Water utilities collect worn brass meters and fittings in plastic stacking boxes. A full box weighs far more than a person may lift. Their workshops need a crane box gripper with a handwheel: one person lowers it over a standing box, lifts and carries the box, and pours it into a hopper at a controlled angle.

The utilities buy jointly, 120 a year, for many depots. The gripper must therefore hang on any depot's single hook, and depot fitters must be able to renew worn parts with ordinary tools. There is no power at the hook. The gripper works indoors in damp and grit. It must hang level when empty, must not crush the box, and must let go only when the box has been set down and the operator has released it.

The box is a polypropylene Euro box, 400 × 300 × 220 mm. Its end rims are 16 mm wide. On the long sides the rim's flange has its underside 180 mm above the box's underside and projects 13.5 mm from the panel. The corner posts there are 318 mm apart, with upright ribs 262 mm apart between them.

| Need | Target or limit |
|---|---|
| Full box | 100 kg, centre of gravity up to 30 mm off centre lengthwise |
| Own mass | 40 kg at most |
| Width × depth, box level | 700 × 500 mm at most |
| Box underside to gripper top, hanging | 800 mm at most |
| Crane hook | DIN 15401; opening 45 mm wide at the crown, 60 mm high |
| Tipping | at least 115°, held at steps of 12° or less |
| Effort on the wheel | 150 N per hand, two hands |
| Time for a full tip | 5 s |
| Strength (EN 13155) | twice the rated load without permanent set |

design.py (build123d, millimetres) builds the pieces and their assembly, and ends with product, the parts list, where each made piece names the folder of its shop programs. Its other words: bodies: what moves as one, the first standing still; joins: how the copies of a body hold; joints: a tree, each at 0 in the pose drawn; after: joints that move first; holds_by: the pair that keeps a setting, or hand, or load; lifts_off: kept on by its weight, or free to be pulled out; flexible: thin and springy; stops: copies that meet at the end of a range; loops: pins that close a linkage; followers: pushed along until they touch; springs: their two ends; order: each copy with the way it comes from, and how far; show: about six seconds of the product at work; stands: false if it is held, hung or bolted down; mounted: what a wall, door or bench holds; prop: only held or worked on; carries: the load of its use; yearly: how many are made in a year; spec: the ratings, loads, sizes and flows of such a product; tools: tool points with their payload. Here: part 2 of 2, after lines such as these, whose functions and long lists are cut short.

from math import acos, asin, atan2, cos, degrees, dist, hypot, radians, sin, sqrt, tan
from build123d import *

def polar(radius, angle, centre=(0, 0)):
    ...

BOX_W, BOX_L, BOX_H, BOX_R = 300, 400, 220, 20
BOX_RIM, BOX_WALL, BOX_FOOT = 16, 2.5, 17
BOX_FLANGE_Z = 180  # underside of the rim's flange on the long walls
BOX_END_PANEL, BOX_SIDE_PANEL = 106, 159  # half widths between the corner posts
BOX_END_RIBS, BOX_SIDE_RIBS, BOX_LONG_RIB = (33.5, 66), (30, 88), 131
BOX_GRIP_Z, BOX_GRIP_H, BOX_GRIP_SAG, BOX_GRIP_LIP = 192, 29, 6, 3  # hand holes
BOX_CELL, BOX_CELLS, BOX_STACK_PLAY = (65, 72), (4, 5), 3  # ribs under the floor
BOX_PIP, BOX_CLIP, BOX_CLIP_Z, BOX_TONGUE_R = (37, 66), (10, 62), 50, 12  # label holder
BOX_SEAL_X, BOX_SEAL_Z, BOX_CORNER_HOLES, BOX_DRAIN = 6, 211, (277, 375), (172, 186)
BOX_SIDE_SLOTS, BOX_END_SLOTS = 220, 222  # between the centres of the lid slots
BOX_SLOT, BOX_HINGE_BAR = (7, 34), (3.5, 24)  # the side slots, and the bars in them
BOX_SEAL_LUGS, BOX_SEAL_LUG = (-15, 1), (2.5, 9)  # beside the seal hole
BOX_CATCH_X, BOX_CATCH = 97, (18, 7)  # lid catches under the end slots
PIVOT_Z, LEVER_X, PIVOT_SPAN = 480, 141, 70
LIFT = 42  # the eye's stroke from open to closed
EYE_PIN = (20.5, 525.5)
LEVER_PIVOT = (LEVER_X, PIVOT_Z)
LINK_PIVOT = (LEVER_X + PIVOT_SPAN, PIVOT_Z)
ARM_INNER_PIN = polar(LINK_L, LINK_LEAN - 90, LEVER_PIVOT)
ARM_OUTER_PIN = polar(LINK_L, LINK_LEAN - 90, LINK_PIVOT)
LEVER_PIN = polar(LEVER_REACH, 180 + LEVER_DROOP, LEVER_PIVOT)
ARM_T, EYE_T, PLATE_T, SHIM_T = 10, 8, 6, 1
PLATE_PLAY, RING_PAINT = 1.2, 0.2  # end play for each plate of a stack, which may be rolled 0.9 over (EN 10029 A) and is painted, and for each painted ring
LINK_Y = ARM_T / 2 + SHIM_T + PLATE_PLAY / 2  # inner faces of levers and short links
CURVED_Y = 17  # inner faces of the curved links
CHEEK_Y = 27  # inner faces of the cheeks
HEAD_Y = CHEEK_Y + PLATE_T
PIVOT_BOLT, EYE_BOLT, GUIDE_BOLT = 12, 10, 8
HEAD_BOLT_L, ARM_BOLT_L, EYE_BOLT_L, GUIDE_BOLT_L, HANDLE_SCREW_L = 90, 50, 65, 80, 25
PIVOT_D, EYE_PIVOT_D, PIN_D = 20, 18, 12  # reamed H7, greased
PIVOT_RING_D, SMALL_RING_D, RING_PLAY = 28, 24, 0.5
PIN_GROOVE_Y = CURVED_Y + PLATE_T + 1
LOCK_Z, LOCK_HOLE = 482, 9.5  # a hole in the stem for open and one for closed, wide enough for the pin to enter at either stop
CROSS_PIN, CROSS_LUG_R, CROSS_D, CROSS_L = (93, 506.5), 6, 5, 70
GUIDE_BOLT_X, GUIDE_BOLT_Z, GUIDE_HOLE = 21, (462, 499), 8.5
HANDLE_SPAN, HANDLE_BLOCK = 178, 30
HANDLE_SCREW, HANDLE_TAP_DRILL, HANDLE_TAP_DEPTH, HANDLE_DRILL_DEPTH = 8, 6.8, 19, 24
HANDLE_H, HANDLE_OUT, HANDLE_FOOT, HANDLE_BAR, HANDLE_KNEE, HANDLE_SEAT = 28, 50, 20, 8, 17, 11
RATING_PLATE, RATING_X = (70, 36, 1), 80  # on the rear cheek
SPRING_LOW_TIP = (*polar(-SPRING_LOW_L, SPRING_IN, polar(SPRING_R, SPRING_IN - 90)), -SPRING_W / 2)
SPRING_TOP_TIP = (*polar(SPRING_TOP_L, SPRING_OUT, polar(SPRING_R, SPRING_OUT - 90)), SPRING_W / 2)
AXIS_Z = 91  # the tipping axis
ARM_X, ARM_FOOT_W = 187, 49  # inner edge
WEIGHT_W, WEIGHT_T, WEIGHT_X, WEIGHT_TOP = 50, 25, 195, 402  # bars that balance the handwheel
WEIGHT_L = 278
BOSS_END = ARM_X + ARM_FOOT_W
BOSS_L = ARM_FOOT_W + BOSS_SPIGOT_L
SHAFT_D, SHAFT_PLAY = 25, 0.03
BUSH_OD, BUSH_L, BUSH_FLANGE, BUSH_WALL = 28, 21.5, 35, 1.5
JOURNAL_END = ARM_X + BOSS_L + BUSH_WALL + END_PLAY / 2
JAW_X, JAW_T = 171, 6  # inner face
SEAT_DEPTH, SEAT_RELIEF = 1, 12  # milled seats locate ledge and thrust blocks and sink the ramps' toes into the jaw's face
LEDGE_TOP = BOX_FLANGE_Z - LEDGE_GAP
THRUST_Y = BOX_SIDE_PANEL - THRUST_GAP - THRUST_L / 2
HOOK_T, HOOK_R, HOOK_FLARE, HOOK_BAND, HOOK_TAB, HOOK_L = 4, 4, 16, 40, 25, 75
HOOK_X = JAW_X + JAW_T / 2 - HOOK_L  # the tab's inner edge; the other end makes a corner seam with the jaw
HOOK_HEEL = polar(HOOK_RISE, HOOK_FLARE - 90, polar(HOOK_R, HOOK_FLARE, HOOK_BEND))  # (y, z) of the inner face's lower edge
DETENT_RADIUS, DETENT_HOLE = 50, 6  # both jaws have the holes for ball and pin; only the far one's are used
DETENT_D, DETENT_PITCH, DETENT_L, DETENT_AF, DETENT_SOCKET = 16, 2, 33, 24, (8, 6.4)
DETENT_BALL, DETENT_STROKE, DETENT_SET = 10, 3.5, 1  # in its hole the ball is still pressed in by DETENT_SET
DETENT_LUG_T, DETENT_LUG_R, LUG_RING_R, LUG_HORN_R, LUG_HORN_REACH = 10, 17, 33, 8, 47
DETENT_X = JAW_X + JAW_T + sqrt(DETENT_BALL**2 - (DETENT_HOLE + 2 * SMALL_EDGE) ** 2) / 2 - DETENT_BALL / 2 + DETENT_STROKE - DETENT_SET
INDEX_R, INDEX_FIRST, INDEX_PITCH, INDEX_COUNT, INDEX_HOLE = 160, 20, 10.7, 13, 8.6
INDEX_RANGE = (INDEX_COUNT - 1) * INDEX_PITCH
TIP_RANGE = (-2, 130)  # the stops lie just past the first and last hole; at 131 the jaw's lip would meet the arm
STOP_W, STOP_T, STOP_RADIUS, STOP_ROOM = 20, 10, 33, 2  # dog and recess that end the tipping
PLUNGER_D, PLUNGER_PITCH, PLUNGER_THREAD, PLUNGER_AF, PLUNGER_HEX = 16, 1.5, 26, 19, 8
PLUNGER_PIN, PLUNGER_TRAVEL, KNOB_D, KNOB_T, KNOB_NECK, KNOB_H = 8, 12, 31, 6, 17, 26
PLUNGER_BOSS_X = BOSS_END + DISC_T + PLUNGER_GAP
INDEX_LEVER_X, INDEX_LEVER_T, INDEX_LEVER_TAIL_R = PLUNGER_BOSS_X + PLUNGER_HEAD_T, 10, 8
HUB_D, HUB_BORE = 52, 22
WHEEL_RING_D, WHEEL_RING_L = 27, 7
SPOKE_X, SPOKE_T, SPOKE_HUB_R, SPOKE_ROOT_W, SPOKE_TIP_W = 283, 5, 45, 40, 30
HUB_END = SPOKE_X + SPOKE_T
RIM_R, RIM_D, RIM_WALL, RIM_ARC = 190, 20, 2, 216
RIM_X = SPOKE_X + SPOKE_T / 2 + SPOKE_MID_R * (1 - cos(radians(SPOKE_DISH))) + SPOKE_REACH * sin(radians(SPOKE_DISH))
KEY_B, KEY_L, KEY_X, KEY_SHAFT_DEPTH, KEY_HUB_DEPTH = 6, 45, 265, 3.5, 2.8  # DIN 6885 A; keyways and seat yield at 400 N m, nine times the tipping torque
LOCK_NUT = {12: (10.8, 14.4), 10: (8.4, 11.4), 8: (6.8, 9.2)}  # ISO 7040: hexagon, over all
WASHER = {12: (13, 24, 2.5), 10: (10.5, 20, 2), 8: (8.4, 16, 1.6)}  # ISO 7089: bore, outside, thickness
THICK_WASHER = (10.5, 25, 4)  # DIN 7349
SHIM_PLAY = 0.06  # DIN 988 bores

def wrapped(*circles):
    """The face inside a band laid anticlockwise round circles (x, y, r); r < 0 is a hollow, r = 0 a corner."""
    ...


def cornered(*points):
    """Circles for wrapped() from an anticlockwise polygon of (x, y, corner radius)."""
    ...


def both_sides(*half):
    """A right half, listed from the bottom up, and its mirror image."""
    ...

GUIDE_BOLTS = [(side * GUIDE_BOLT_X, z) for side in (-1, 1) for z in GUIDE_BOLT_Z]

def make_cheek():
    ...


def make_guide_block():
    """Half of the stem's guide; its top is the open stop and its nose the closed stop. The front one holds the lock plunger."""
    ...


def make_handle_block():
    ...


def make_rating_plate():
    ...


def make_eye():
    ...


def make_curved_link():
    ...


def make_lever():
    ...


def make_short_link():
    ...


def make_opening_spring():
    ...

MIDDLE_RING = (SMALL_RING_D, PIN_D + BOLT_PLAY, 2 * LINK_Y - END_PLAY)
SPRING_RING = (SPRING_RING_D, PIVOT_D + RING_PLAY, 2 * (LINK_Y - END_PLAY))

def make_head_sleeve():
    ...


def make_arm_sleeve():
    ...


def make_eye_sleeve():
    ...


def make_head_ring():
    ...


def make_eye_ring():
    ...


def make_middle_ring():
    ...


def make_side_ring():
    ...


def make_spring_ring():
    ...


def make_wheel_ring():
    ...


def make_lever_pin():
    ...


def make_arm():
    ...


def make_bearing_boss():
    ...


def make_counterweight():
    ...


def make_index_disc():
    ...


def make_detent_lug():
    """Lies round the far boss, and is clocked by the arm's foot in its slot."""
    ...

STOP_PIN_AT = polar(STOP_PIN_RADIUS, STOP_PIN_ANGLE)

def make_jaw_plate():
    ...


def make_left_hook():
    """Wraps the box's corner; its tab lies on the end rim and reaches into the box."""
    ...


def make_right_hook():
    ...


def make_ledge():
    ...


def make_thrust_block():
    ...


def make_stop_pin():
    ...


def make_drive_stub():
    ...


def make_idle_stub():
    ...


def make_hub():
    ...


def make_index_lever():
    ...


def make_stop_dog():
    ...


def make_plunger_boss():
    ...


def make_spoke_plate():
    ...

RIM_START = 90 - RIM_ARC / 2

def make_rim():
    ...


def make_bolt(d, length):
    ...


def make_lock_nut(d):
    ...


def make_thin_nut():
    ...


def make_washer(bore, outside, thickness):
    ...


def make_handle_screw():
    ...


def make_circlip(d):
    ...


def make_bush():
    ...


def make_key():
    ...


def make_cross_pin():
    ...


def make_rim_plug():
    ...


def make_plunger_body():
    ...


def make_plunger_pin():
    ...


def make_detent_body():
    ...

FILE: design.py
def make_detent_ball():
    with BuildPart() as ball:
        with Locations((0, 0, DETENT_STROKE - DETENT_SET - DETENT_BALL / 2)):
            Sphere(DETENT_BALL / 2)
    return ball.part


def make_handle():
    inner, outer = (HANDLE_SPAN - HANDLE_FOOT) / 2, (HANDLE_SPAN + HANDLE_FOOT) / 2
    with BuildPart() as handle:
        with BuildSketch(Plane.XZ):
            add(wrapped(*cornered(*both_sides(
                (inner - 2, HANDLE_OUT - HANDLE_BAR, 4), (inner, 0, 0), (outer, 0, 0), (outer, HANDLE_KNEE, 6), (inner + 2, HANDLE_OUT, 4),
            ))))
        extrude(amount=HANDLE_H / 2, both=True)
        chamfer(handle.faces().sort_by(Axis.Y)[0].edges() + handle.faces().sort_by(Axis.Y)[-1].edges(), 0.8)
        with BuildSketch(Plane.XY.offset(HANDLE_SEAT)):  # pockets for the screw heads
            with GridLocations(HANDLE_SPAN + 1, 1, 2, 1):
                RectangleRounded(16, HANDLE_H - 7, 2)
        extrude(amount=HANDLE_OUT, mode=Mode.SUBTRACT)
        with GridLocations(HANDLE_SPAN, 1, 2, 1):
            Hole(GUIDE_HOLE / 2)
    return handle.part


def box_end_pockets():
    """What is sunk into an end wall: the panel, and the pockets between the rim's ribs."""
    edge, low, half = BOX_GRIP_Z, BOX_GRIP_Z - BOX_GRIP_SAG / 2, BOX_END_RIBS[-1]
    with BuildSketch(mode=Mode.PRIVATE) as pockets:
        with Locations((0, (BOX_H + BOX_FOOT) / 2)):
            Rectangle(2 * BOX_END_PANEL, BOX_H - BOX_FOOT - 2 * BOX_WALL)
        add(sagging_band(half, edge + BOX_WALL, BOX_WALL), mode=Mode.SUBTRACT)
        Polygon((half, edge), (BOX_END_PANEL, low), (BOX_END_PANEL, low + BOX_WALL), (half, edge + BOX_WALL), align=None, mode=Mode.SUBTRACT)
        Polygon((-half, edge), (-half, edge + BOX_WALL), (-BOX_END_PANEL, low + BOX_WALL), (-BOX_END_PANEL, low), align=None, mode=Mode.SUBTRACT)
        with Locations(*both_sides(*zip(BOX_END_RIBS, (low, edge - BOX_GRIP_SAG)))):
            Rectangle(BOX_WALL, BOX_H, align=(Align.CENTER, Align.MIN), mode=Mode.SUBTRACT)
    return pockets.sketch


def sagging_band(half, top, depth):
    """A band that hangs between x = -half and half, like the hand hole."""
    with BuildSketch(mode=Mode.PRIVATE) as band:
        with BuildLine():
            upper = ThreePointArc((half, top), (0, top - BOX_GRIP_SAG), (-half, top))
            lower = ThreePointArc((-half, top - depth), (0, top - depth - BOX_GRIP_SAG), (half, top - depth))
            Line(upper @ 1, lower @ 0)
            Line(lower @ 1, upper @ 0)
        make_face()
    return band.sketch


def box_side_pockets():
    with BuildSketch(mode=Mode.PRIVATE) as pockets:
        with Locations((0, (BOX_H + BOX_FOOT) / 2)):
            Rectangle(2 * BOX_SIDE_PANEL, BOX_H - BOX_FOOT - 2 * BOX_WALL)
        with Locations((0, BOX_FLANGE_Z)):
            Rectangle(BOX_L, BOX_WALL, align=(Align.CENTER, Align.MIN), mode=Mode.SUBTRACT)
        with Locations(*both_sides((BOX_LONG_RIB, 0), *((y, BOX_FLANGE_Z) for y in BOX_SIDE_RIBS))):
            Rectangle(BOX_WALL, BOX_H, align=(Align.CENTER, Align.MIN), mode=Mode.SUBTRACT)
    return pockets.sketch


def make_box():
    sunk, half = BOX_RIM - BOX_WALL, BOX_END_RIBS[-1]
    ends = [Plane((0, side * BOX_L / 2, 0), (-side, 0, 0), (0, side, 0)) for side in (-1, 1)]
    sides = [Plane((side * BOX_W / 2, 0, 0), (0, side, 0), (side, 0, 0)) for side in (-1, 1)]
    panels = [end.offset(-sunk) for end in ends]
    sill, lintel = BOX_GRIP_Z - BOX_GRIP_H, BOX_GRIP_Z - BOX_GRIP_SAG
    with BuildPart() as box:
        with BuildSketch(Plane.XY.offset(BOX_FOOT)):
            RectangleRounded(BOX_W, BOX_L, BOX_R)
        extrude(amount=BOX_H - BOX_FOOT)
        with BuildSketch():  # ribbed stacking foot
            RectangleRounded(BOX_W - 2 * BOX_RIM - BOX_STACK_PLAY, BOX_L - 2 * BOX_RIM - BOX_STACK_PLAY, 12)
            with GridLocations(*BOX_CELL, *BOX_CELLS):
                RectangleRounded(*(size - BOX_WALL for size in BOX_CELL), 9, mode=Mode.SUBTRACT)
        extrude(amount=BOX_FOOT)
        with BuildSketch(Plane.XY.offset(BOX_FOOT + BOX_WALL)):
            RectangleRounded(BOX_W - 2 * BOX_RIM, BOX_L - 2 * BOX_RIM, 4)
        extrude(amount=BOX_H, mode=Mode.SUBTRACT)
        for planes, pockets in ((ends, box_end_pockets()), (sides, box_side_pockets())):
            with BuildSketch(*planes):
                add(pockets)
            extrude(amount=-sunk, mode=Mode.SUBTRACT)
        with BuildSketch(*panels):  # lip round the hand hole, and a low rib above it
            add(sagging_band(half + BOX_WALL / 2, BOX_GRIP_Z + 1, BOX_GRIP_H + BOX_WALL + 1))
            with Locations((0, BOX_GRIP_Z + BOX_GRIP_SAG)):
                Rectangle(2 * half, 1.5)
        extrude(amount=BOX_GRIP_LIP)
        for panel in panels:  # gussets beside the hand hole
            for x in (-half, half):
                with BuildSketch(Plane(panel.from_local_coords((x, 0, 0)), panel.z_dir, -panel.x_dir)):
                    Polygon((0, sill), (BOX_GRIP_LIP, sill), (sunk - BOX_GRIP_LIP, lintel), (0, lintel), align=None)
                extrude(amount=BOX_WALL / 2, both=True)
        with BuildSketch(*panels):  # hand hole and seal hole
            add(sagging_band(half - BOX_WALL / 2, BOX_GRIP_Z - 0.2, BOX_GRIP_H))
            with Locations((-BOX_SEAL_X, BOX_SEAL_Z)):
                Rectangle(8, 7)
        extrude(amount=4, both=True, mode=Mode.SUBTRACT)
        with BuildSketch(*panels):  # label holder: two pips, a tongue and two clips
            with Locations(*both_sides(BOX_PIP)):
                Ellipse(9, 11)
            with Locations((0, BOX_FOOT + 1)):
                Circle(BOX_TONGUE_R)
                Rectangle(2 * BOX_TONGUE_R, BOX_TONGUE_R, align=(Align.CENTER, Align.MAX), mode=Mode.SUBTRACT)
        extrude(amount=1.5)
        with BuildSketch(*panels):
            with Locations(*both_sides((BOX_END_PANEL - BOX_CLIP[0] / 2, BOX_CLIP_Z))):
                Rectangle(*BOX_CLIP)
        extrude(amount=3.5)
        with BuildSketch(*panels):  # lugs for the seal
            with Locations(*((x, BOX_H - BOX_WALL) for x in BOX_SEAL_LUGS)):
                Rectangle(*BOX_SEAL_LUG, align=(Align.CENTER, Align.MAX))
        extrude(amount=sunk / 2)
        with BuildSketch(*ends):  # lid catches
            with Locations(*both_sides((BOX_CATCH_X, BOX_H - BOX_WALL))):
                Rectangle(*BOX_CATCH, align=(Align.CENTER, Align.MAX))
        extrude(amount=-BOX_WALL)
        with BuildSketch(Plane.XY.offset(BOX_H)):  # holes and slots in the rim, for lids and seals
            with GridLocations(*BOX_CORNER_HOLES, 2, 2):
                Circle(3)
            with Locations(*((end * BOX_SEAL_X, end * (BOX_L - BOX_RIM) / 2) for end in (-1, 1))):
                Circle(3.5)
            with GridLocations(BOX_W - BOX_RIM, BOX_SIDE_SLOTS, 2, 2):
                Rectangle(*BOX_SLOT)
            with GridLocations(BOX_END_SLOTS, BOX_L - BOX_RIM, 2, 2):
                Rectangle(28, 9)
        extrude(amount=-2 * BOX_WALL, mode=Mode.SUBTRACT)
        with BuildSketch(Plane.XY.offset(BOX_H - BOX_WALL)):  # hinge bars in the side slots
            with GridLocations(BOX_W - BOX_RIM + BOX_SLOT[0] - BOX_HINGE_BAR[0], BOX_SIDE_SLOTS, 2, 2):
                Rectangle(*BOX_HINGE_BAR)
        extrude(amount=BOX_WALL / 2)
        with BuildSketch(*sides):  # drain holes in the corner posts
            with Locations(*both_sides(BOX_DRAIN)):
                Circle(5)
        extrude(amount=-2 * BOX_WALL, mode=Mode.SUBTRACT)
        with BuildSketch(Plane.XY.offset(BOX_FOOT)):  # the corner posts are hollow
            RectangleRounded(BOX_W - 2 * BOX_WALL, BOX_L - 2 * BOX_WALL, BOX_R - BOX_WALL)
            RectangleRounded(BOX_W - 2 * sunk, BOX_L - 2 * sunk, 4 + BOX_WALL, mode=Mode.SUBTRACT)
            Rectangle(2 * (BOX_END_PANEL + BOX_WALL), BOX_L, mode=Mode.SUBTRACT)
            Rectangle(BOX_W, 2 * (BOX_SIDE_PANEL + BOX_WALL), mode=Mode.SUBTRACT)
        extrude(amount=BOX_H - BOX_FOOT - BOX_WALL, mode=Mode.SUBTRACT)
    return box.part


# ---------------------------------------------------------------- places

NEAR, FAR = -1, 1  # the handwheel's side and the idle side
SIDES = (NEAR, FAR)
FRONT, REAR = -1, 1


def plate_at(side, point, y, thickness):
    """An upright plate of the right half, or its twin on the left, with its front face at y."""
    return Location(Plane((side * point[0], y + thickness * (side > 0), point[1]), (side, 0, 0), (0, -side, 0)))


def pair_at(side, point, inner_y):
    """The front and the rear plate of a pair."""
    return plate_at(side, point, -inner_y - PLATE_T, PLATE_T), plate_at(side, point, inner_y, PLATE_T)


def pin_at(side, point, face, y):
    """On a pivot, y from the middle toward the front or rear face, with Z pointing out of that face."""
    return Location(Plane((side * point[0], face * y, point[1]), (0, 0, 1), (0, face, 0)))


def on_axis(side, x):
    """On the tipping axis, x from the middle, with Z pointing outward and Y up."""
    return Location(Plane((side * x, 0, AXIS_Z), (0, side, 0), (side, 0, 0)))


def on_head(face, x, y, z):
    """On the head, with X level and Z pointing out of that face."""
    return Location(Plane((x, face * y, z), (-face, 0, 0), (0, face, 0)))


def hook_at(side, end):
    y, z = polar(HOOK_T, HOOK_FLARE, HOOK_HEEL)
    return Location(Plane((side * HOOK_X, end * y, z), (end, 0, 0), (0, -end * cos(radians(HOOK_FLARE)), -sin(radians(HOOK_FLARE)))))


def ledge_at(side, y):
    return Location(Plane((side * (JAW_X + SEAT_DEPTH), y, LEDGE_TOP), (-side, 0, 0), (0, side, 0)))


def rim_end(angle, way):
    return on_axis(NEAR, RIM_X) * Location(Plane((*polar(RIM_R, angle), 0), z_dir=(*polar(1, angle + way * 90), 0)))


def index_at(x):
    return on_axis(NEAR, x) * Rot(0, 0, INDEX_FIRST) * Pos(INDEX_R, 0)


if __name__ == "__main__":
    cheek, guide_block, handle_block, eye = make_cheek(), make_guide_block(), make_handle_block(), make_eye()
    curved_link, lever, short_link, arm = make_curved_link(), make_lever(), make_short_link(), make_arm()
    head_sleeve, arm_sleeve, eye_sleeve, lever_pin = make_head_sleeve(), make_arm_sleeve(), make_eye_sleeve(), make_lever_pin()
    head_ring, eye_ring, middle_ring, side_ring, spring_ring = make_head_ring(), make_eye_ring(), make_middle_ring(), make_side_ring(), make_spring_ring()
    boss, counterweight, jaw_plate, ledge = make_bearing_boss(), make_counterweight(), make_jaw_plate(), make_ledge()
    left_hook, right_hook, thrust_block, bush, rim_plug = make_left_hook(), make_right_hook(), make_thrust_block(), make_bush(), make_rim_plug()
    plunger_body, plunger_pin, cross_pin, handle_screw = make_plunger_body(), make_plunger_pin(), make_cross_pin(), make_handle_screw()
    head_bolt, arm_bolt = make_bolt(PIVOT_BOLT, HEAD_BOLT_L), make_bolt(PIVOT_BOLT, ARM_BOLT_L)
    eye_bolt, guide_bolt = make_bolt(EYE_BOLT, EYE_BOLT_L), make_bolt(GUIDE_BOLT, GUIDE_BOLT_L)
    washer, nut = {d: make_washer(*WASHER[d]) for d in WASHER}, {d: make_lock_nut(d) for d in LOCK_NUT}
    shim, pin_clip, opening_spring = make_washer(PIVOT_D + SHIM_PLAY, PIVOT_RING_D, SHIM_T), make_circlip(PIN_D), make_opening_spring()

    head_pivots = [(side, point) for side in SIDES for point in (LEVER_PIVOT, LINK_PIVOT)]
    arm_pivots = [(side, point) for side in SIDES for point in (ARM_INNER_PIN, ARM_OUTER_PIN)]
    faces, link_face, curved_face = (FRONT, REAR), LINK_Y + PLATE_T, CURVED_Y + PLATE_T
    index_place, lock_place = index_at(PLUNGER_BOSS_X + PLUNGER_THREAD), pin_at(FAR, (0, LOCK_Z), FRONT, HEAD_Y)
    detent_place = on_axis(FAR, DETENT_X) * Pos(DETENT_RADIUS, 0) * Rot(180, 0, 0)

    assembly = Compound(children=[
        plate_at(FAR, (0, PIVOT_Z), -EYE_T / 2, EYE_T) * eye,  # Eye-1
        *[place * cheek for place in pair_at(FAR, (0, PIVOT_Z), CHEEK_Y)],  # Cheek
        *[on_head(face, 0, 0, PIVOT_Z) * guide_block for face in faces],  # Guide block
        *[on_head(FRONT, side * HANDLE_SPAN / 2, HEAD_Y, PIVOT_Z) * handle_block for side in SIDES],  # Handle block
        on_head(FRONT, 0, HEAD_Y + HANDLE_BLOCK, PIVOT_Z) * make_handle(),  # Handle-1
        *[on_head(FRONT, side * HANDLE_SPAN / 2, HEAD_Y + HANDLE_BLOCK + HANDLE_SEAT, PIVOT_Z) * handle_screw for side in SIDES],  # Handle screw
        on_head(REAR, RATING_X, HEAD_Y, PIVOT_Z) * make_rating_plate(),  # Rating plate-1
        *[on_head(FRONT, side * CROSS_PIN[0], 0, CROSS_PIN[1]) * cross_pin for side in SIDES],  # Cross pin
        *[pin_at(FAR, point, FRONT, HEAD_Y + WASHER[8][2]) * guide_bolt for point in GUIDE_BOLTS],  # Guide bolt
        *[pin_at(FAR, point, face, HEAD_Y) * washer[8] for face in faces for point in GUIDE_BOLTS],  # Washer M8
        *[pin_at(FAR, point, REAR, HEAD_Y + WASHER[8][2]) * nut[8] for point in GUIDE_BOLTS],  # Lock nut M8
        *[pin_at(*pivot, FRONT, 0) * head_sleeve for pivot in head_pivots],  # Head sleeve
        *[pin_at(*pivot, face, link_face + PLATE_PLAY / 2) * head_ring for face in faces for pivot in head_pivots],  # Head ring
        *[pin_at(*pivot, FRONT, HEAD_Y + WASHER[12][2]) * head_bolt for pivot in head_pivots],  # Head bolt
        *[pin_at(*pivot, face, HEAD_Y) * washer[12] for face in faces for pivot in head_pivots],  # Washer M12
        *[pin_at(*pivot, REAR, HEAD_Y + WASHER[12][2]) * nut[12] for pivot in head_pivots],  # Lock nut M12
        *[place * curved_link for side in SIDES for place in pair_at(side, EYE_PIN, CURVED_Y)],  # Curved link
        *[pin_at(side, EYE_PIN, FRONT, 0) * eye_sleeve for side in SIDES],  # Eye sleeve
        *[pin_at(side, EYE_PIN, face, EYE_T / 2 + PLATE_PLAY / 4) * eye_ring for face in faces for side in SIDES],  # Eye ring
        *[pin_at(side, EYE_PIN, FRONT, curved_face + WASHER[10][2]) * eye_bolt for side in SIDES],  # Eye bolt
        *[pin_at(side, EYE_PIN, face, curved_face) * washer[10] for face in faces for side in SIDES],  # Washer M10
        *[pin_at(side, EYE_PIN, REAR, curved_face + WASHER[10][2]) * nut[10] for side in SIDES],  # Lock nut M10
        *[place * lever for side in SIDES for place in pair_at(side, LEVER_PIVOT, LINK_Y)],  # Lever
        *[pin_at(side, LEVER_PIN, FRONT, 0) * lever_pin for side in SIDES],  # Lever pin
        *[pin_at(side, LEVER_PIN, FRONT, -MIDDLE_RING[2] / 2) * middle_ring for side in SIDES],  # Middle ring
        *[pin_at(side, LEVER_PIN, face, link_face + PLATE_PLAY / 2) * side_ring for face in faces for side in SIDES],  # Side ring
        *[pin_at(side, LEVER_PIN, face, PIN_GROOVE_Y) * pin_clip for face in faces for side in SIDES],  # Pin circlip
        *[plate_at(side, LEVER_PIVOT, 0, 0) * opening_spring for side in SIDES],  # Opening spring
        *[pin_at(side, LEVER_PIVOT, FRONT, -SPRING_RING[2] / 2) * spring_ring for side in SIDES],  # Spring ring
        *[place * short_link for side in SIDES for place in pair_at(side, LINK_PIVOT, LINK_Y)],  # Short link
        *[pin_at(*pivot, FRONT, 0) * arm_sleeve for pivot in arm_pivots],  # Arm sleeve
        *[pin_at(*pivot, face, LINK_Y - SHIM_T) * shim for face in faces for pivot in arm_pivots],  # Arm shim
        *[pin_at(*pivot, FRONT, link_face + WASHER[12][2]) * arm_bolt for pivot in arm_pivots],  # Arm bolt
        *[pin_at(*pivot, face, link_face) * washer[12] for face in faces for pivot in arm_pivots],  # Washer M12
        *[pin_at(*pivot, REAR, link_face + WASHER[12][2]) * nut[12] for pivot in arm_pivots],  # Lock nut M12
        *[plate_at(side, (ARM_X, AXIS_Z), -ARM_T / 2, ARM_T) * arm for side in SIDES],  # Arm
        *[on_axis(side, ARM_X) * boss for side in SIDES],  # Bearing boss
        *[place * bush for side in SIDES for place in (on_axis(side, ARM_X) * Rot(0, 180, 90), on_axis(side, ARM_X + BOSS_L) * Rot(0, 0, 90))],  # Bush
        on_axis(NEAR, BOSS_END) * make_index_disc(),  # Index disc-1
        *[Location((WEIGHT_X + WEIGHT_W / 2, face * (ARM_T + WEIGHT_T) / 2, WEIGHT_TOP - WEIGHT_L)) * counterweight for face in faces],  # Counterweight
        on_axis(FAR, ARM_X) * make_detent_lug(),  # Detent lug-1
        on_axis(FAR, ARM_X + DETENT_LUG_T) * Pos(DETENT_RADIUS, 0) * make_thin_nut(),  # Detent nut-1
        detent_place * make_detent_body(),  # Detent body-1
        detent_place * make_detent_ball(),  # Detent ball-1
        *[on_axis(side, JAW_X) * jaw_plate for side in SIDES],  # Jaw plate
        *[ledge_at(side, 0) * ledge for side in SIDES],  # Ledge
        *[ledge_at(side, end * THRUST_Y) * thrust_block for end in (FRONT, REAR) for side in SIDES],  # Thrust block
        on_axis(FAR, JAW_X + JAW_T) * Pos(STOP_PIN_AT) * make_stop_pin(),  # Stop pin-1
        *[hook_at(side, side) * left_hook for side in SIDES],  # Left hook
        *[hook_at(side, -side) * right_hook for side in SIDES],  # Right hook
        on_axis(NEAR, JAW_X) * make_drive_stub(),  # Drive stub-1
        on_axis(FAR, JAW_X) * make_idle_stub(),  # Idle stub-1
        on_axis(FAR, JOURNAL_END) * make_washer(SHAFT_D + SHIM_PLAY, BUSH_FLANGE, SHIM_T),  # Stub shim-1
        on_axis(FAR, JOURNAL_END + SHIM_T) * make_circlip(SHAFT_D),  # Stub circlip-1
        Location((-KEY_X, 0, AXIS_Z + HUB_BORE / 2 - KEY_SHAFT_DEPTH)) * make_key(),  # Key-1
        on_axis(NEAR, JOURNAL_END) * Rot(0, 0, 90) * make_hub(),  # Hub-1
        on_axis(NEAR, INDEX_LEVER_X) * Rot(0, 0, INDEX_FIRST) * make_index_lever(),  # Index lever-1
        on_axis(NEAR, BOSS_END) * Rot(0, 0, INDEX_FIRST) * Pos(-STOP_RADIUS, 0) * make_stop_dog(),  # Stop dog-1
        index_at(PLUNGER_BOSS_X) * make_plunger_boss(),  # Plunger boss-1
        on_axis(NEAR, SPOKE_X) * make_spoke_plate(),  # Spoke plate-1
        on_axis(NEAR, RIM_X) * make_rim(),  # Rim-1
        *[place * rim_plug for place in (rim_end(RIM_START, -1), rim_end(RIM_START + RIM_ARC, 1))],  # Rim plug
        on_axis(NEAR, HUB_END) * make_wheel_ring(),  # Wheel ring-1
        on_axis(NEAR, HUB_END + WHEEL_RING_L) * make_washer(*THICK_WASHER),  # Wheel washer-1
        on_axis(NEAR, HUB_END + WHEEL_RING_L + THICK_WASHER[2]) * nut[10],  # Wheel nut-1
        index_place * plunger_body,  # Plunger body-1
        index_place * plunger_pin,  # Plunger pin-1
        lock_place * plunger_body,  # Lock body-1
        lock_place * plunger_pin,  # Lock pin-1
        Location((0, 0, 0)) * make_box(),  # Box-1
    ])

# ---------------------------------------------------------------- product

YELLOW = "#e2b007 paint"  # RAL 1004 golden yellow
S355, S235, TURNING = "structural steel S355", "mild steel S235", "free-cutting steel 11SMnPb30"
PLUNGER = "index plunger M16x1.5, pin 8, travel 12, with rest position, spring 15 to 45 N"  # pulled and turned, it stays out and leaves both hands to the wheel
LOCK_PLUNGER = "index plunger M16x1.5, pin 8, travel 12, without rest position, spring 15 to 45 N"  # can't be parked, so it locks the closed stem by itself
DETENT = "ball plunger M16 x 33, socket, steel, reinforced spring, 90 to 180 N"


def made(name, material, finish=YELLOW, **more):
    return {name: {"folder": name.lower().replace(" ", "_"), "material": material, "finish": finish, **more}}


def thread(male, d, pitch, start, end):
    return {"male": male, "d": d, "pitch": pitch, "from": start, "to": end}


def copies(name, *numbers):
    return [f"{name}-{n}" for n in numbers]


def put(names, way=None, travel=0):
    return {"put": names.split(", ") if isinstance(names, str) else names, **({"from": way, "travel": travel} if way else {})}


def pivot(name, on, moves, side, point, **more):
    return {"name": name, "type": "hinge", "on": on, "moves": moves, "at": [side * point[0], 0, point[1]], "axis": [0, side, 0], **more}


AHEAD, BEHIND, ABOVE, BELOW = [0, -1, 0], [0, 1, 0], [0, 0, 1], [0, 0, -1]
WORD = {NEAR: "near", FAR: "far"}
COUNT = {NEAR: 1, FAR: 2}


def arm_joint(n):
    """All that one of the four arm bolts clamps to its pair of plates."""
    return [f"Arm sleeve-{n}", f"Arm bolt-{n}", f"Lock nut M12-{n + 4}", *copies("Arm shim", n, n + 4), *copies("Washer M12", n + 8, n + 12)]


def side_bodies(side):
    n, word = COUNT[side], WORD[side]
    pair = (2 * n - 1, 2 * n)
    return {
        f"{word} curved links": [*copies("Curved link", *pair), f"Eye sleeve-{n}", f"Eye bolt-{n}", f"Lock nut M10-{n}", *copies("Eye ring", n, n + 2), *copies("Washer M10", n, n + 2)],
        f"{word} levers": [*copies("Lever", *pair), *arm_joint(pair[0]), f"Lever pin-{n}", f"Middle ring-{n}", *copies("Side ring", n, n + 2), *copies("Pin circlip", n, n + 2)],
        f"{word} links": [*copies("Short link", *pair), *arm_joint(pair[1])],
        f"{word} arm": [f"Arm-{n}", f"Bearing boss-{n}", *copies("Bush", *pair), *(["Index disc-1"] if side == NEAR else ["Counterweight-1", "Counterweight-2", "Detent lug-1", "Detent body-1", "Detent nut-1"])],
        f"{word} jaw": [*(f"{name}-{n}" for name in ("Jaw plate", "Ledge", "Left hook", "Right hook")), *copies("Thrust block", n, n + 2), *(WHEEL if side == NEAR else IDLE)],
    }


def side_joints(side):
    word = WORD[side]
    return [
        pivot(f"{word} eye pin", "eye", f"{word} curved links", side, EYE_PIN),
        pivot(f"{word} lever pivot", "head", f"{word} levers", side, LEVER_PIVOT),
        pivot(f"{word} link pivot", "head", f"{word} links", side, LINK_PIVOT),
        pivot(f"{word} arm pin", f"{word} levers", f"{word} arm", side, ARM_INNER_PIN),
    ]


def side_loops(side):
    word = WORD[side]
    return [
        {"between": [f"{word} curved links", f"{word} levers"], "at": [side * LEVER_PIN[0], 0, LEVER_PIN[1]], "axis": [0, 1, 0]},
        {"between": [f"{word} links", f"{word} arm"], "at": [side * ARM_OUTER_PIN[0], 0, ARM_OUTER_PIN[1]], "axis": [0, 1, 0]},
    ]


def spring_ends(side):
    top, low = ([side * (LEVER_X + x), -side * across, PIVOT_Z + z] for x, z, across in (SPRING_TOP_TIP, SPRING_LOW_TIP))
    return {"copy": f"Opening spring-{COUNT[side]}", "from": ["head", top], "to": [f"{WORD[side]} levers", low]}


def arm_group(side):
    """Welds an arm, bushes it, and bolts its levers and short links on."""
    n, outward, inward = COUNT[side], [side, 0, 0], [-side, 0, 0]
    pair = (2 * n - 1, 2 * n)
    welded = [put("Index disc-1", outward, 20)] if side == NEAR else [put("Counterweight-1", AHEAD, 30), put("Counterweight-2", BEHIND, 30), put("Detent lug-1", inward, 20)]
    return {"group": f"{WORD[side]} arm", "steps": [
        put(f"Arm-{n}"), put(f"Bearing boss-{n}", BELOW, 20), *welded,
        put(f"Bush-{pair[0]}", inward, 30), put(f"Bush-{pair[1]}", outward, 40),
        *([put("Detent body-1, Detent ball-1", outward, 70), put("Detent nut-1", outward, 50)] if side == FAR else []),
        put(copies("Arm sleeve", *pair), AHEAD, 25),
        put(copies("Arm shim", *pair), AHEAD, 15), put(copies("Arm shim", *(k + 4 for k in pair)), BEHIND, 15),
        put([f"Lever-{pair[0]}", f"Short link-{pair[0]}"], AHEAD, 30), put([f"Lever-{pair[1]}", f"Short link-{pair[1]}"], BEHIND, 30),
        put(copies("Washer M12", *(k + 8 for k in pair)), AHEAD, 20), put(copies("Arm bolt", *pair), AHEAD, 60),
        put(copies("Washer M12", *(k + 12 for k in pair)), BEHIND, 30), put(copies("Lock nut M12", *(k + 4 for k in pair)), BEHIND, 30),
    ]}


def jaw_group(side):
    n, inward = COUNT[side], [-side, 0, 0]
    return {"group": f"{WORD[side]} jaw", "steps": [
        put(f"Jaw plate-{n}"), put("Drive stub-1" if side == NEAR else "Idle stub-1", [side, 0, 0], 30),
        *([put("Stop pin-1", [side, 0, 0], 20)] if side == FAR else []), put([f"Ledge-{n}", *copies("Thrust block", n, n + 2)], inward, 20),
        put(f"Left hook-{n}", [0, side, 0], 60), put(f"Right hook-{n}", [0, -side, 0], 60),
    ]}


WHEEL = ["Drive stub-1", "Key-1", "Hub-1", "Index lever-1", "Stop dog-1", "Plunger boss-1", "Spoke plate-1", "Rim-1", "Rim plug-1", "Rim plug-2", "Wheel ring-1", "Wheel washer-1", "Wheel nut-1", "Plunger body-1"]
IDLE = ["Idle stub-1", "Stop pin-1", "Stub shim-1", "Stub circlip-1"]

HEAD = [
    *copies("Cheek", 1, 2), *copies("Guide block", 1, 2), *copies("Handle block", 1, 2), "Handle-1", *copies("Handle screw", 1, 2), "Rating plate-1", *copies("Cross pin", 1, 2), *copies("Spring ring", 1, 2), "Lock body-1",
    *(f"{name}-{n}" for name in ("Guide bolt", "Lock nut M8", "Head sleeve", "Head bolt", "Lock nut M12") for n in range(1, 5)),
    *(f"{name}-{n}" for name in ("Washer M8", "Head ring", "Washer M12") for n in range(1, 9)),
]
OUT, IN = [NEAR, 0, 0], [FAR, 0, 0]  # on the handwheel's side
INDEX_PIN = polar(INDEX_R, 180 - INDEX_FIRST, (0, AXIS_Z))

product = {
    "name": "Box turning gripper with handwheel, 100 kg",
    "yearly": 120,
    "pieces": {
        **made("Eye", S355), **made("Cheek", S355), **made("Curved link", S355), **made("Lever", S355), **made("Short link", S355), **made("Arm", S355),
        **made("Guide block", S355, threads=[thread(False, PLUNGER_D, PLUNGER_PITCH, [0, LOCK_Z - PIVOT_Z, CHEEK_Y], [0, LOCK_Z - PIVOT_Z, (EYE_T + PLATE_PLAY) / 2])]),
        **made("Handle block", S235), **made("Rating plate", "aluminium 5052-H32", "anodised aluminium"),
        **made("Head sleeve", TURNING, "zinc steel"), **made("Arm sleeve", TURNING, "zinc steel"), **made("Eye sleeve", TURNING, "zinc steel"), **made("Lever pin", "steel C45", "zinc steel"),
        **made("Head ring", TURNING), **made("Eye ring", TURNING), **made("Middle ring", TURNING), **made("Side ring", TURNING),
        **made("Bearing boss", S355), **made("Counterweight", S235), **made("Index disc", S355), **made("Detent lug", S355),
        **made("Jaw plate", S355), **made("Ledge", S355), **made("Thrust block", S355), **made("Drive stub", S355), **made("Idle stub", S355),
        **made("Left hook", S355), **made("Right hook", S355),  # the cold-forming grade S355MC, which takes a bend radius of one thickness
        **made("Hub", S355), **made("Index lever", S355), **made("Stop dog", S355), **made("Plunger boss", S355), **made("Spoke plate", S355), **made("Rim", S235, "black paint"),
        **made("Stop pin", S355), **made("Wheel ring", TURNING), **made("Opening spring", "spring steel"), **made("Spring ring", TURNING),
        "Head bolt": {"bought": f"ISO4017 M{PIVOT_BOLT}x{HEAD_BOLT_L}", "finish": YELLOW},
        "Arm bolt": {"bought": f"ISO4017 M{PIVOT_BOLT}x{ARM_BOLT_L}", "finish": YELLOW},
        "Eye bolt": {"bought": f"ISO4017 M{EYE_BOLT}x{EYE_BOLT_L}", "finish": YELLOW},
        "Guide bolt": {"bought": f"ISO4017 M{GUIDE_BOLT}x{GUIDE_BOLT_L}", "finish": YELLOW},
        **{f"Washer M{d}": {"bought": f"ISO7089 M{d}", "finish": YELLOW} for d in WASHER},
        **{f"Lock nut M{d}": {"bought": f"ISO7040 M{d}", "finish": YELLOW} for d in LOCK_NUT},
        "Wheel nut": {"bought": "ISO7040 M10", "finish": "zinc steel"},  # 15 N m: it only retains the hub, and the key drives
        "Wheel washer": {"bought": "thick washer DIN 7349 10.5 x 25 x 4", "material": "mild steel", "finish": "zinc steel", "grams": 12.7},
        "Handle screw": {"bought": f"ISO4762 M{HANDLE_SCREW}x{HANDLE_SCREW_L}", "finish": "zinc steel"},  # set with thread lock, as are the index plungers
        "Handle": {"bought": "bow handle, aluminium profile, 178 between centres, for M8 from the front", "material": "aluminium", "finish": "black paint", "grams": 190},
        "Cross pin": {"bought": "slotted spring pin ISO 8752 5 x 70, heavy duty", "material": "spring steel", "finish": YELLOW, "grams": 6.5},
        "Arm shim": {"bought": "shim ring 20 x 28 x 1, steel, DIN 988", "material": "steel strip, cold rolled", "finish": "steel", "grams": 2.3},
        "Stub shim": {"bought": "shim ring 25 x 35 x 1, steel, DIN 988", "material": "steel strip, cold rolled", "finish": "steel", "grams": 3.7},
        "Pin circlip": {"bought": "shaft circlip DIN 471 12 x 1, groove 11.5 x 1.1", "material": "spring steel", "finish": "blackened spring steel", "grams": 0.5, "flexible": True},
        "Stub circlip": {"bought": "shaft circlip DIN 471 25 x 1.2, groove 23.9 x 1.3", "material": "spring steel", "finish": "blackened spring steel", "grams": 1.9, "flexible": True},
        "Bush": {"bought": "flanged composite bush 25 x 28 x 21.5, flange 35", "material": "mild steel strip with sintered bronze and PTFE lining", "finish": "tin-plated steel", "grams": 24},
        "Key": {"bought": f"parallel key DIN6885 A {KEY_B} x {KEY_B} x {KEY_L}, steel C45", "material": "steel C45", "finish": "bright steel", "grams": 12.3},
        "Rim plug": {"bought": "tube end plug or cap, plug for tube dia. 20 x 1-2", "material": "polyethylene", "finish": "black plastic", "grams": 1.5},
        "Plunger body": {"bought": PLUNGER, "material": "steel", "finish": "blackened steel", "grams": 38, "threads": [thread(True, PLUNGER_D, PLUNGER_PITCH, [0, 0, -1], [0, 0, -PLUNGER_THREAD])]},
        "Plunger pin": {"bought": PLUNGER, "material": "hardened steel pin with a pa6 knob", "finish": "black plastic", "grams": 35},  # the pin itself is bright
        "Lock body": {"bought": LOCK_PLUNGER, "material": "steel", "finish": "blackened steel", "grams": 38, "threads": [thread(True, PLUNGER_D, PLUNGER_PITCH, [0, 0, -1], [0, 0, -PLUNGER_THREAD])]},
        "Lock pin": {"bought": LOCK_PLUNGER, "material": "hardened steel pin with a pa6 knob", "finish": "black plastic", "grams": 35},
        "Detent body": {"bought": DETENT, "material": "mild steel", "finish": "blackened steel", "grams": 39.5, "threads": [thread(True, DETENT_D, DETENT_PITCH, [0, 0, -DETENT_L], [0, 0, 0])]},
        "Detent nut": {"bought": f"ISO4035 M{DETENT_D}", "finish": "zinc steel"},
        "Detent ball": {"bought": DETENT, "material": "hardened steel", "finish": "hardened steel", "grams": 4.1},
        "Box": {"bought": "Euro stacking box 400 x 300 x 220 with hand holes", "material": "PP", "finish": "#2f6fd0 plastic", "grams": 1400, "prop": True},
    },
    # The eye is what hangs still on the hook; motion is counted from the head
    "bodies": {
        "head": HEAD, "eye": ["Eye-1"], **side_bodies(NEAR), **side_bodies(FAR),
        "index pin": ["Plunger pin-1"], "lock pin": ["Lock pin-1"], "detent ball": ["Detent ball-1"], "box": ["Box-1"],
    },
    "joins": [
        # MAG fillet welds of 4 to 5 mm leg, made before painting; their beads are not drawn
        *([f"Handle block-{n}", "Cheek-1", "weld"] for n in (1, 2)),
        *([f"Arm-{n}", f"Bearing boss-{n}", "weld"] for n in (1, 2)),
        ["Index disc-1", "Arm-1", "weld"], ["Index disc-1", "Bearing boss-1", "weld"], ["Detent lug-1", "Bearing boss-2", "weld"],
        *([f"Counterweight-{n}", "Arm-2", "weld"] for n in (1, 2)),
        *([f"{name}-{n}", f"Jaw plate-{n}", "weld"] for name in ("Left hook", "Right hook") for n in (1, 2)),
        ["Drive stub-1", "Jaw plate-1", "weld"], ["Idle stub-1", "Jaw plate-2", "weld"], ["Stop pin-1", "Jaw plate-2", "weld"],
        ["Index lever-1", "Hub-1", "weld"], ["Spoke plate-1", "Hub-1", "weld"], ["Plunger boss-1", "Index lever-1", "weld"], ["Stop dog-1", "Index lever-1", "weld"], ["Rim-1", "Spoke plate-1", "weld"],
        # Ledges and thrust blocks stand in their seats and are welded in their top bevels only. These seams, and the stubs' on the jaws' inner faces, are ground flush
        *([f"Ledge-{n}", f"Jaw plate-{n}", "weld"] for n in (1, 2)), *([f"Thrust block-{n}", f"Jaw plate-{2 - n % 2}", "weld"] for n in range(1, 5)),
        # Bushes, spring pins and ribbed plugs are sold oversize; they are drawn at the size of their holes
        *([f"Bush-{n}", f"Bearing boss-{(n + 1) // 2}", "press"] for n in range(1, 5)),
        *([f"Cross pin-{n}", f"Cheek-{k}", "press"] for n in (1, 2) for k in (1, 2)),
        *([f"Rim plug-{n}", "Rim-1", "press"] for n in (1, 2)),
        # The circlips are spread with pliers and spring into their grooves
        *([f"Pin circlip-{n}", f"Lever pin-{2 - n % 2}", "snap"] for n in range(1, 5)), ["Stub circlip-1", "Idle stub-1", "snap"],
        ["Rating plate-1", "Cheek-2", "glue"],
    ],
    "joints": [
        {"name": "close", "type": "slide", "on": "head", "moves": "eye", "at": [0, 0, PIVOT_Z], "axis": ABOVE, "range": [0, LIFT], "after": {"lock": PLUNGER_TRAVEL, "tip": 0}, "holds_by": ["Lock pin-1", "Eye-1"]},
        *side_joints(NEAR), *side_joints(FAR),
        {"name": "tip", "type": "hinge", "on": "near arm", "moves": "near jaw", "at": [-ARM_X, 0, AXIS_Z], "axis": OUT, "range": list(TIP_RANGE), "after": {"close": LIFT, "index": PLUNGER_TRAVEL}, "holds_by": ["Plunger pin-1", "Index disc-1"]},
        {"name": "index", "type": "slide", "on": "near jaw", "moves": "index pin", "at": [-PLUNGER_BOSS_X, *INDEX_PIN], "axis": OUT, "range": [0, PLUNGER_TRAVEL]},
        {"name": "lock", "type": "slide", "on": "head", "moves": "lock pin", "at": [0, -HEAD_Y, LOCK_Z], "axis": AHEAD, "range": [0, PLUNGER_TRAVEL]},
        {"name": "detent", "type": "slide", "on": "far arm", "moves": "detent ball", "at": [DETENT_X, DETENT_RADIUS, AXIS_Z], "axis": IN, "range": [-DETENT_SET, DETENT_STROKE - DETENT_SET]},
        # The box is held by shape and not clamped: its rim lies between tabs and ledges, and alone turns the far jaw, which detent and stop pin hold when it is empty.
        {"name": "near tabs", "type": "slide", "on": "near jaw", "moves": "box", "at": [-HOOK_X, 0, BOX_H], "axis": OUT, "lifts_off": True},
        {"name": "far tabs", "type": "slide", "on": "box", "moves": "far jaw", "at": [HOOK_X, 0, BOX_H], "axis": OUT, "lifts_off": True},
    ],
    "stops": [
        {"joint": "close", "at": 0, "between": ["Eye-1", "Guide block-1"]},
        {"joint": "close", "at": LIFT, "between": ["Eye-1", "Guide block-1"]},
        *({"joint": "tip", "at": end, "between": pair} for end in TIP_RANGE for pair in (["Stop dog-1", "Index disc-1"], ["Stop pin-1", "Detent lug-1"])),
    ],
    "loops": [
        *side_loops(NEAR), *side_loops(FAR),
        {"between": ["far arm", "far jaw"], "at": [ARM_X + ARM_FOOT_W / 2, 0, AXIS_Z], "axis": OUT},  # the idle tipping bearing
    ],
    "springs": [spring_ends(side) for side in SIDES],
    "followers": [{"joint": "detent", "between": ["Detent ball-1", "Jaw plate-2"], "toward": -1}],
    "order": [
        arm_group(NEAR), arm_group(FAR), jaw_group(NEAR), jaw_group(FAR),
        {"group": "wheel", "steps": [
            put("Hub-1"), put("Index lever-1", IN, 30), put("Plunger boss-1", IN, 30), put("Spoke plate-1", OUT, 20), put("Rim-1", OUT, 30), put("Stop dog-1", IN, 30),
            put("Rim plug-1", [0, *polar(1, 270 - RIM_START)], 20), put("Rim plug-2", [0, *polar(1, 270 + RIM_START)], 20),
        ]},
        {"group": "front cheek", "steps": [put("Cheek-1"), put(copies("Handle block", 1, 2), AHEAD, 20)]},
        {"group": "linkage", "steps": [
            put("Eye-1"), put(copies("Eye sleeve", 1, 2), AHEAD, 45), put(copies("Eye ring", 1, 2), AHEAD, 30), put(copies("Eye ring", 3, 4), BEHIND, 30),
            put(copies("Curved link", 1, 3), AHEAD, 20), put(copies("Curved link", 2, 4), BEHIND, 20),
            put(copies("Washer M10", 1, 2), AHEAD, 20), put(copies("Eye bolt", 1, 2), AHEAD, 80), put(copies("Washer M10", 3, 4), BEHIND, 30), put(copies("Lock nut M10", 1, 2), BEHIND, 30),
            put("@near arm", OUT, 60), put("@far arm", IN, 60),
            put(copies("Middle ring", 1, 2), BELOW, 40), put(copies("Side ring", 1, 2, 3, 4), BELOW, 40), put(copies("Lever pin", 1, 2), AHEAD, 70),
            put(copies("Pin circlip", 1, 2), AHEAD, 20), put(copies("Pin circlip", 3, 4), BEHIND, 20),
            put([*copies("Opening spring", 1, 2), *copies("Spring ring", 1, 2)], ABOVE, 100),
        ]},
        put("Cheek-2"), put("Guide block-2", AHEAD, 30), put(copies("Head sleeve", 1, 2, 3, 4), AHEAD, 20), put(copies("Head ring", 5, 6, 7, 8), AHEAD, 70),
        put("@linkage", AHEAD, 100),
        put("Guide block-1", AHEAD, 40), put(copies("Head ring", 1, 2, 3, 4), AHEAD, 30), put("@front cheek", AHEAD, 30),
        put(copies("Cross pin", 1, 2), AHEAD, 80),
        put([*copies("Washer M12", 1, 2, 3, 4), *copies("Washer M8", 1, 2, 3, 4)], AHEAD, 20),
        put([*copies("Head bolt", 1, 2, 3, 4), *copies("Guide bolt", 1, 2, 3, 4)], AHEAD, 100),
        put([*copies("Washer M12", 5, 6, 7, 8), *copies("Washer M8", 5, 6, 7, 8)], BEHIND, 30),
        put([*copies("Lock nut M12", 1, 2, 3, 4), *copies("Lock nut M8", 1, 2, 3, 4)], BEHIND, 30),
        put("Lock body-1, Lock pin-1", AHEAD, 50), put("Handle-1", AHEAD, 30), put(copies("Handle screw", 1, 2), AHEAD, 70), put("Rating plate-1", BEHIND, 20),
        put("@near jaw", IN, 140), put("@far jaw", OUT, 70),
        put("Stub shim-1", IN, 20), put("Stub circlip-1", IN, 20),
        {"put": ["Key-1"], "path": [[0, 0, 12], [-60, 0, 0]]}, put("@wheel", OUT, 90), put("Wheel ring-1", OUT, 30), put("Wheel washer-1", OUT, 30), put("Wheel nut-1", OUT, 30),
        put("Plunger body-1, Plunger pin-1", OUT, 45),
        put("Box-1", BELOW, 230),
    ],
    "show": [
        {"move": {"lock": PLUNGER_TRAVEL}, "seconds": 0.4},
        {"move": {"close": LIFT, "tip": 0}, "seconds": 1.2},
        {"move": {"lock": 0, "index": PLUNGER_TRAVEL}, "seconds": 0.4},
        {"move": {"tip": INDEX_RANGE, "close": LIFT}, "seconds": 1.8},
        {"move": {"tip": 0, "close": LIFT}, "seconds": 1.5},
        {"move": {"index": 0, "lock": PLUNGER_TRAVEL}, "seconds": 0.4},
        {"move": {"close": 0, "tip": 0}, "seconds": 1},
        {"move": {"lock": 0}, "seconds": 0.3},
    ],
    "tools": [{"on": "Box-1", "at": [0, 0, BOX_H / 2], "payload_kg": 100}],
    "carries": [
        {"on": ["Ledge-1", "Ledge-2"], "newtons": 1000},
        {"on": copies("Thrust block", 1, 2), "newtons": 1000, "way": BEHIND},  # the full box on end hangs by its front posts on the front pair
        {"on": [*copies("Left hook", 1, 2), *copies("Right hook", 1, 2)], "newtons": 640, "way": ABOVE},  # its share on the tabs, fully tipped
        {"on": ["Right hook-1"], "newtons": 235, "way": [0, 0.45, 0.89]},  # the most that one rear tab takes of that, with the rim's friction on it; the far one is its mirror image
    ],
    "stands": False,
    "mounted": ["Eye-1"],  # it hangs loose on the crane's hook
    "spec": {
        "grams": 35000,
        "size": [600, 450, None],
        "loads": [{"joint": "tip", "newton_metres": 44}],  # 100 kg, 30 mm off centre and 29 mm above the axis, with the top-heavy jaws and wheel; 116 N for each hand on the rim
    },
}
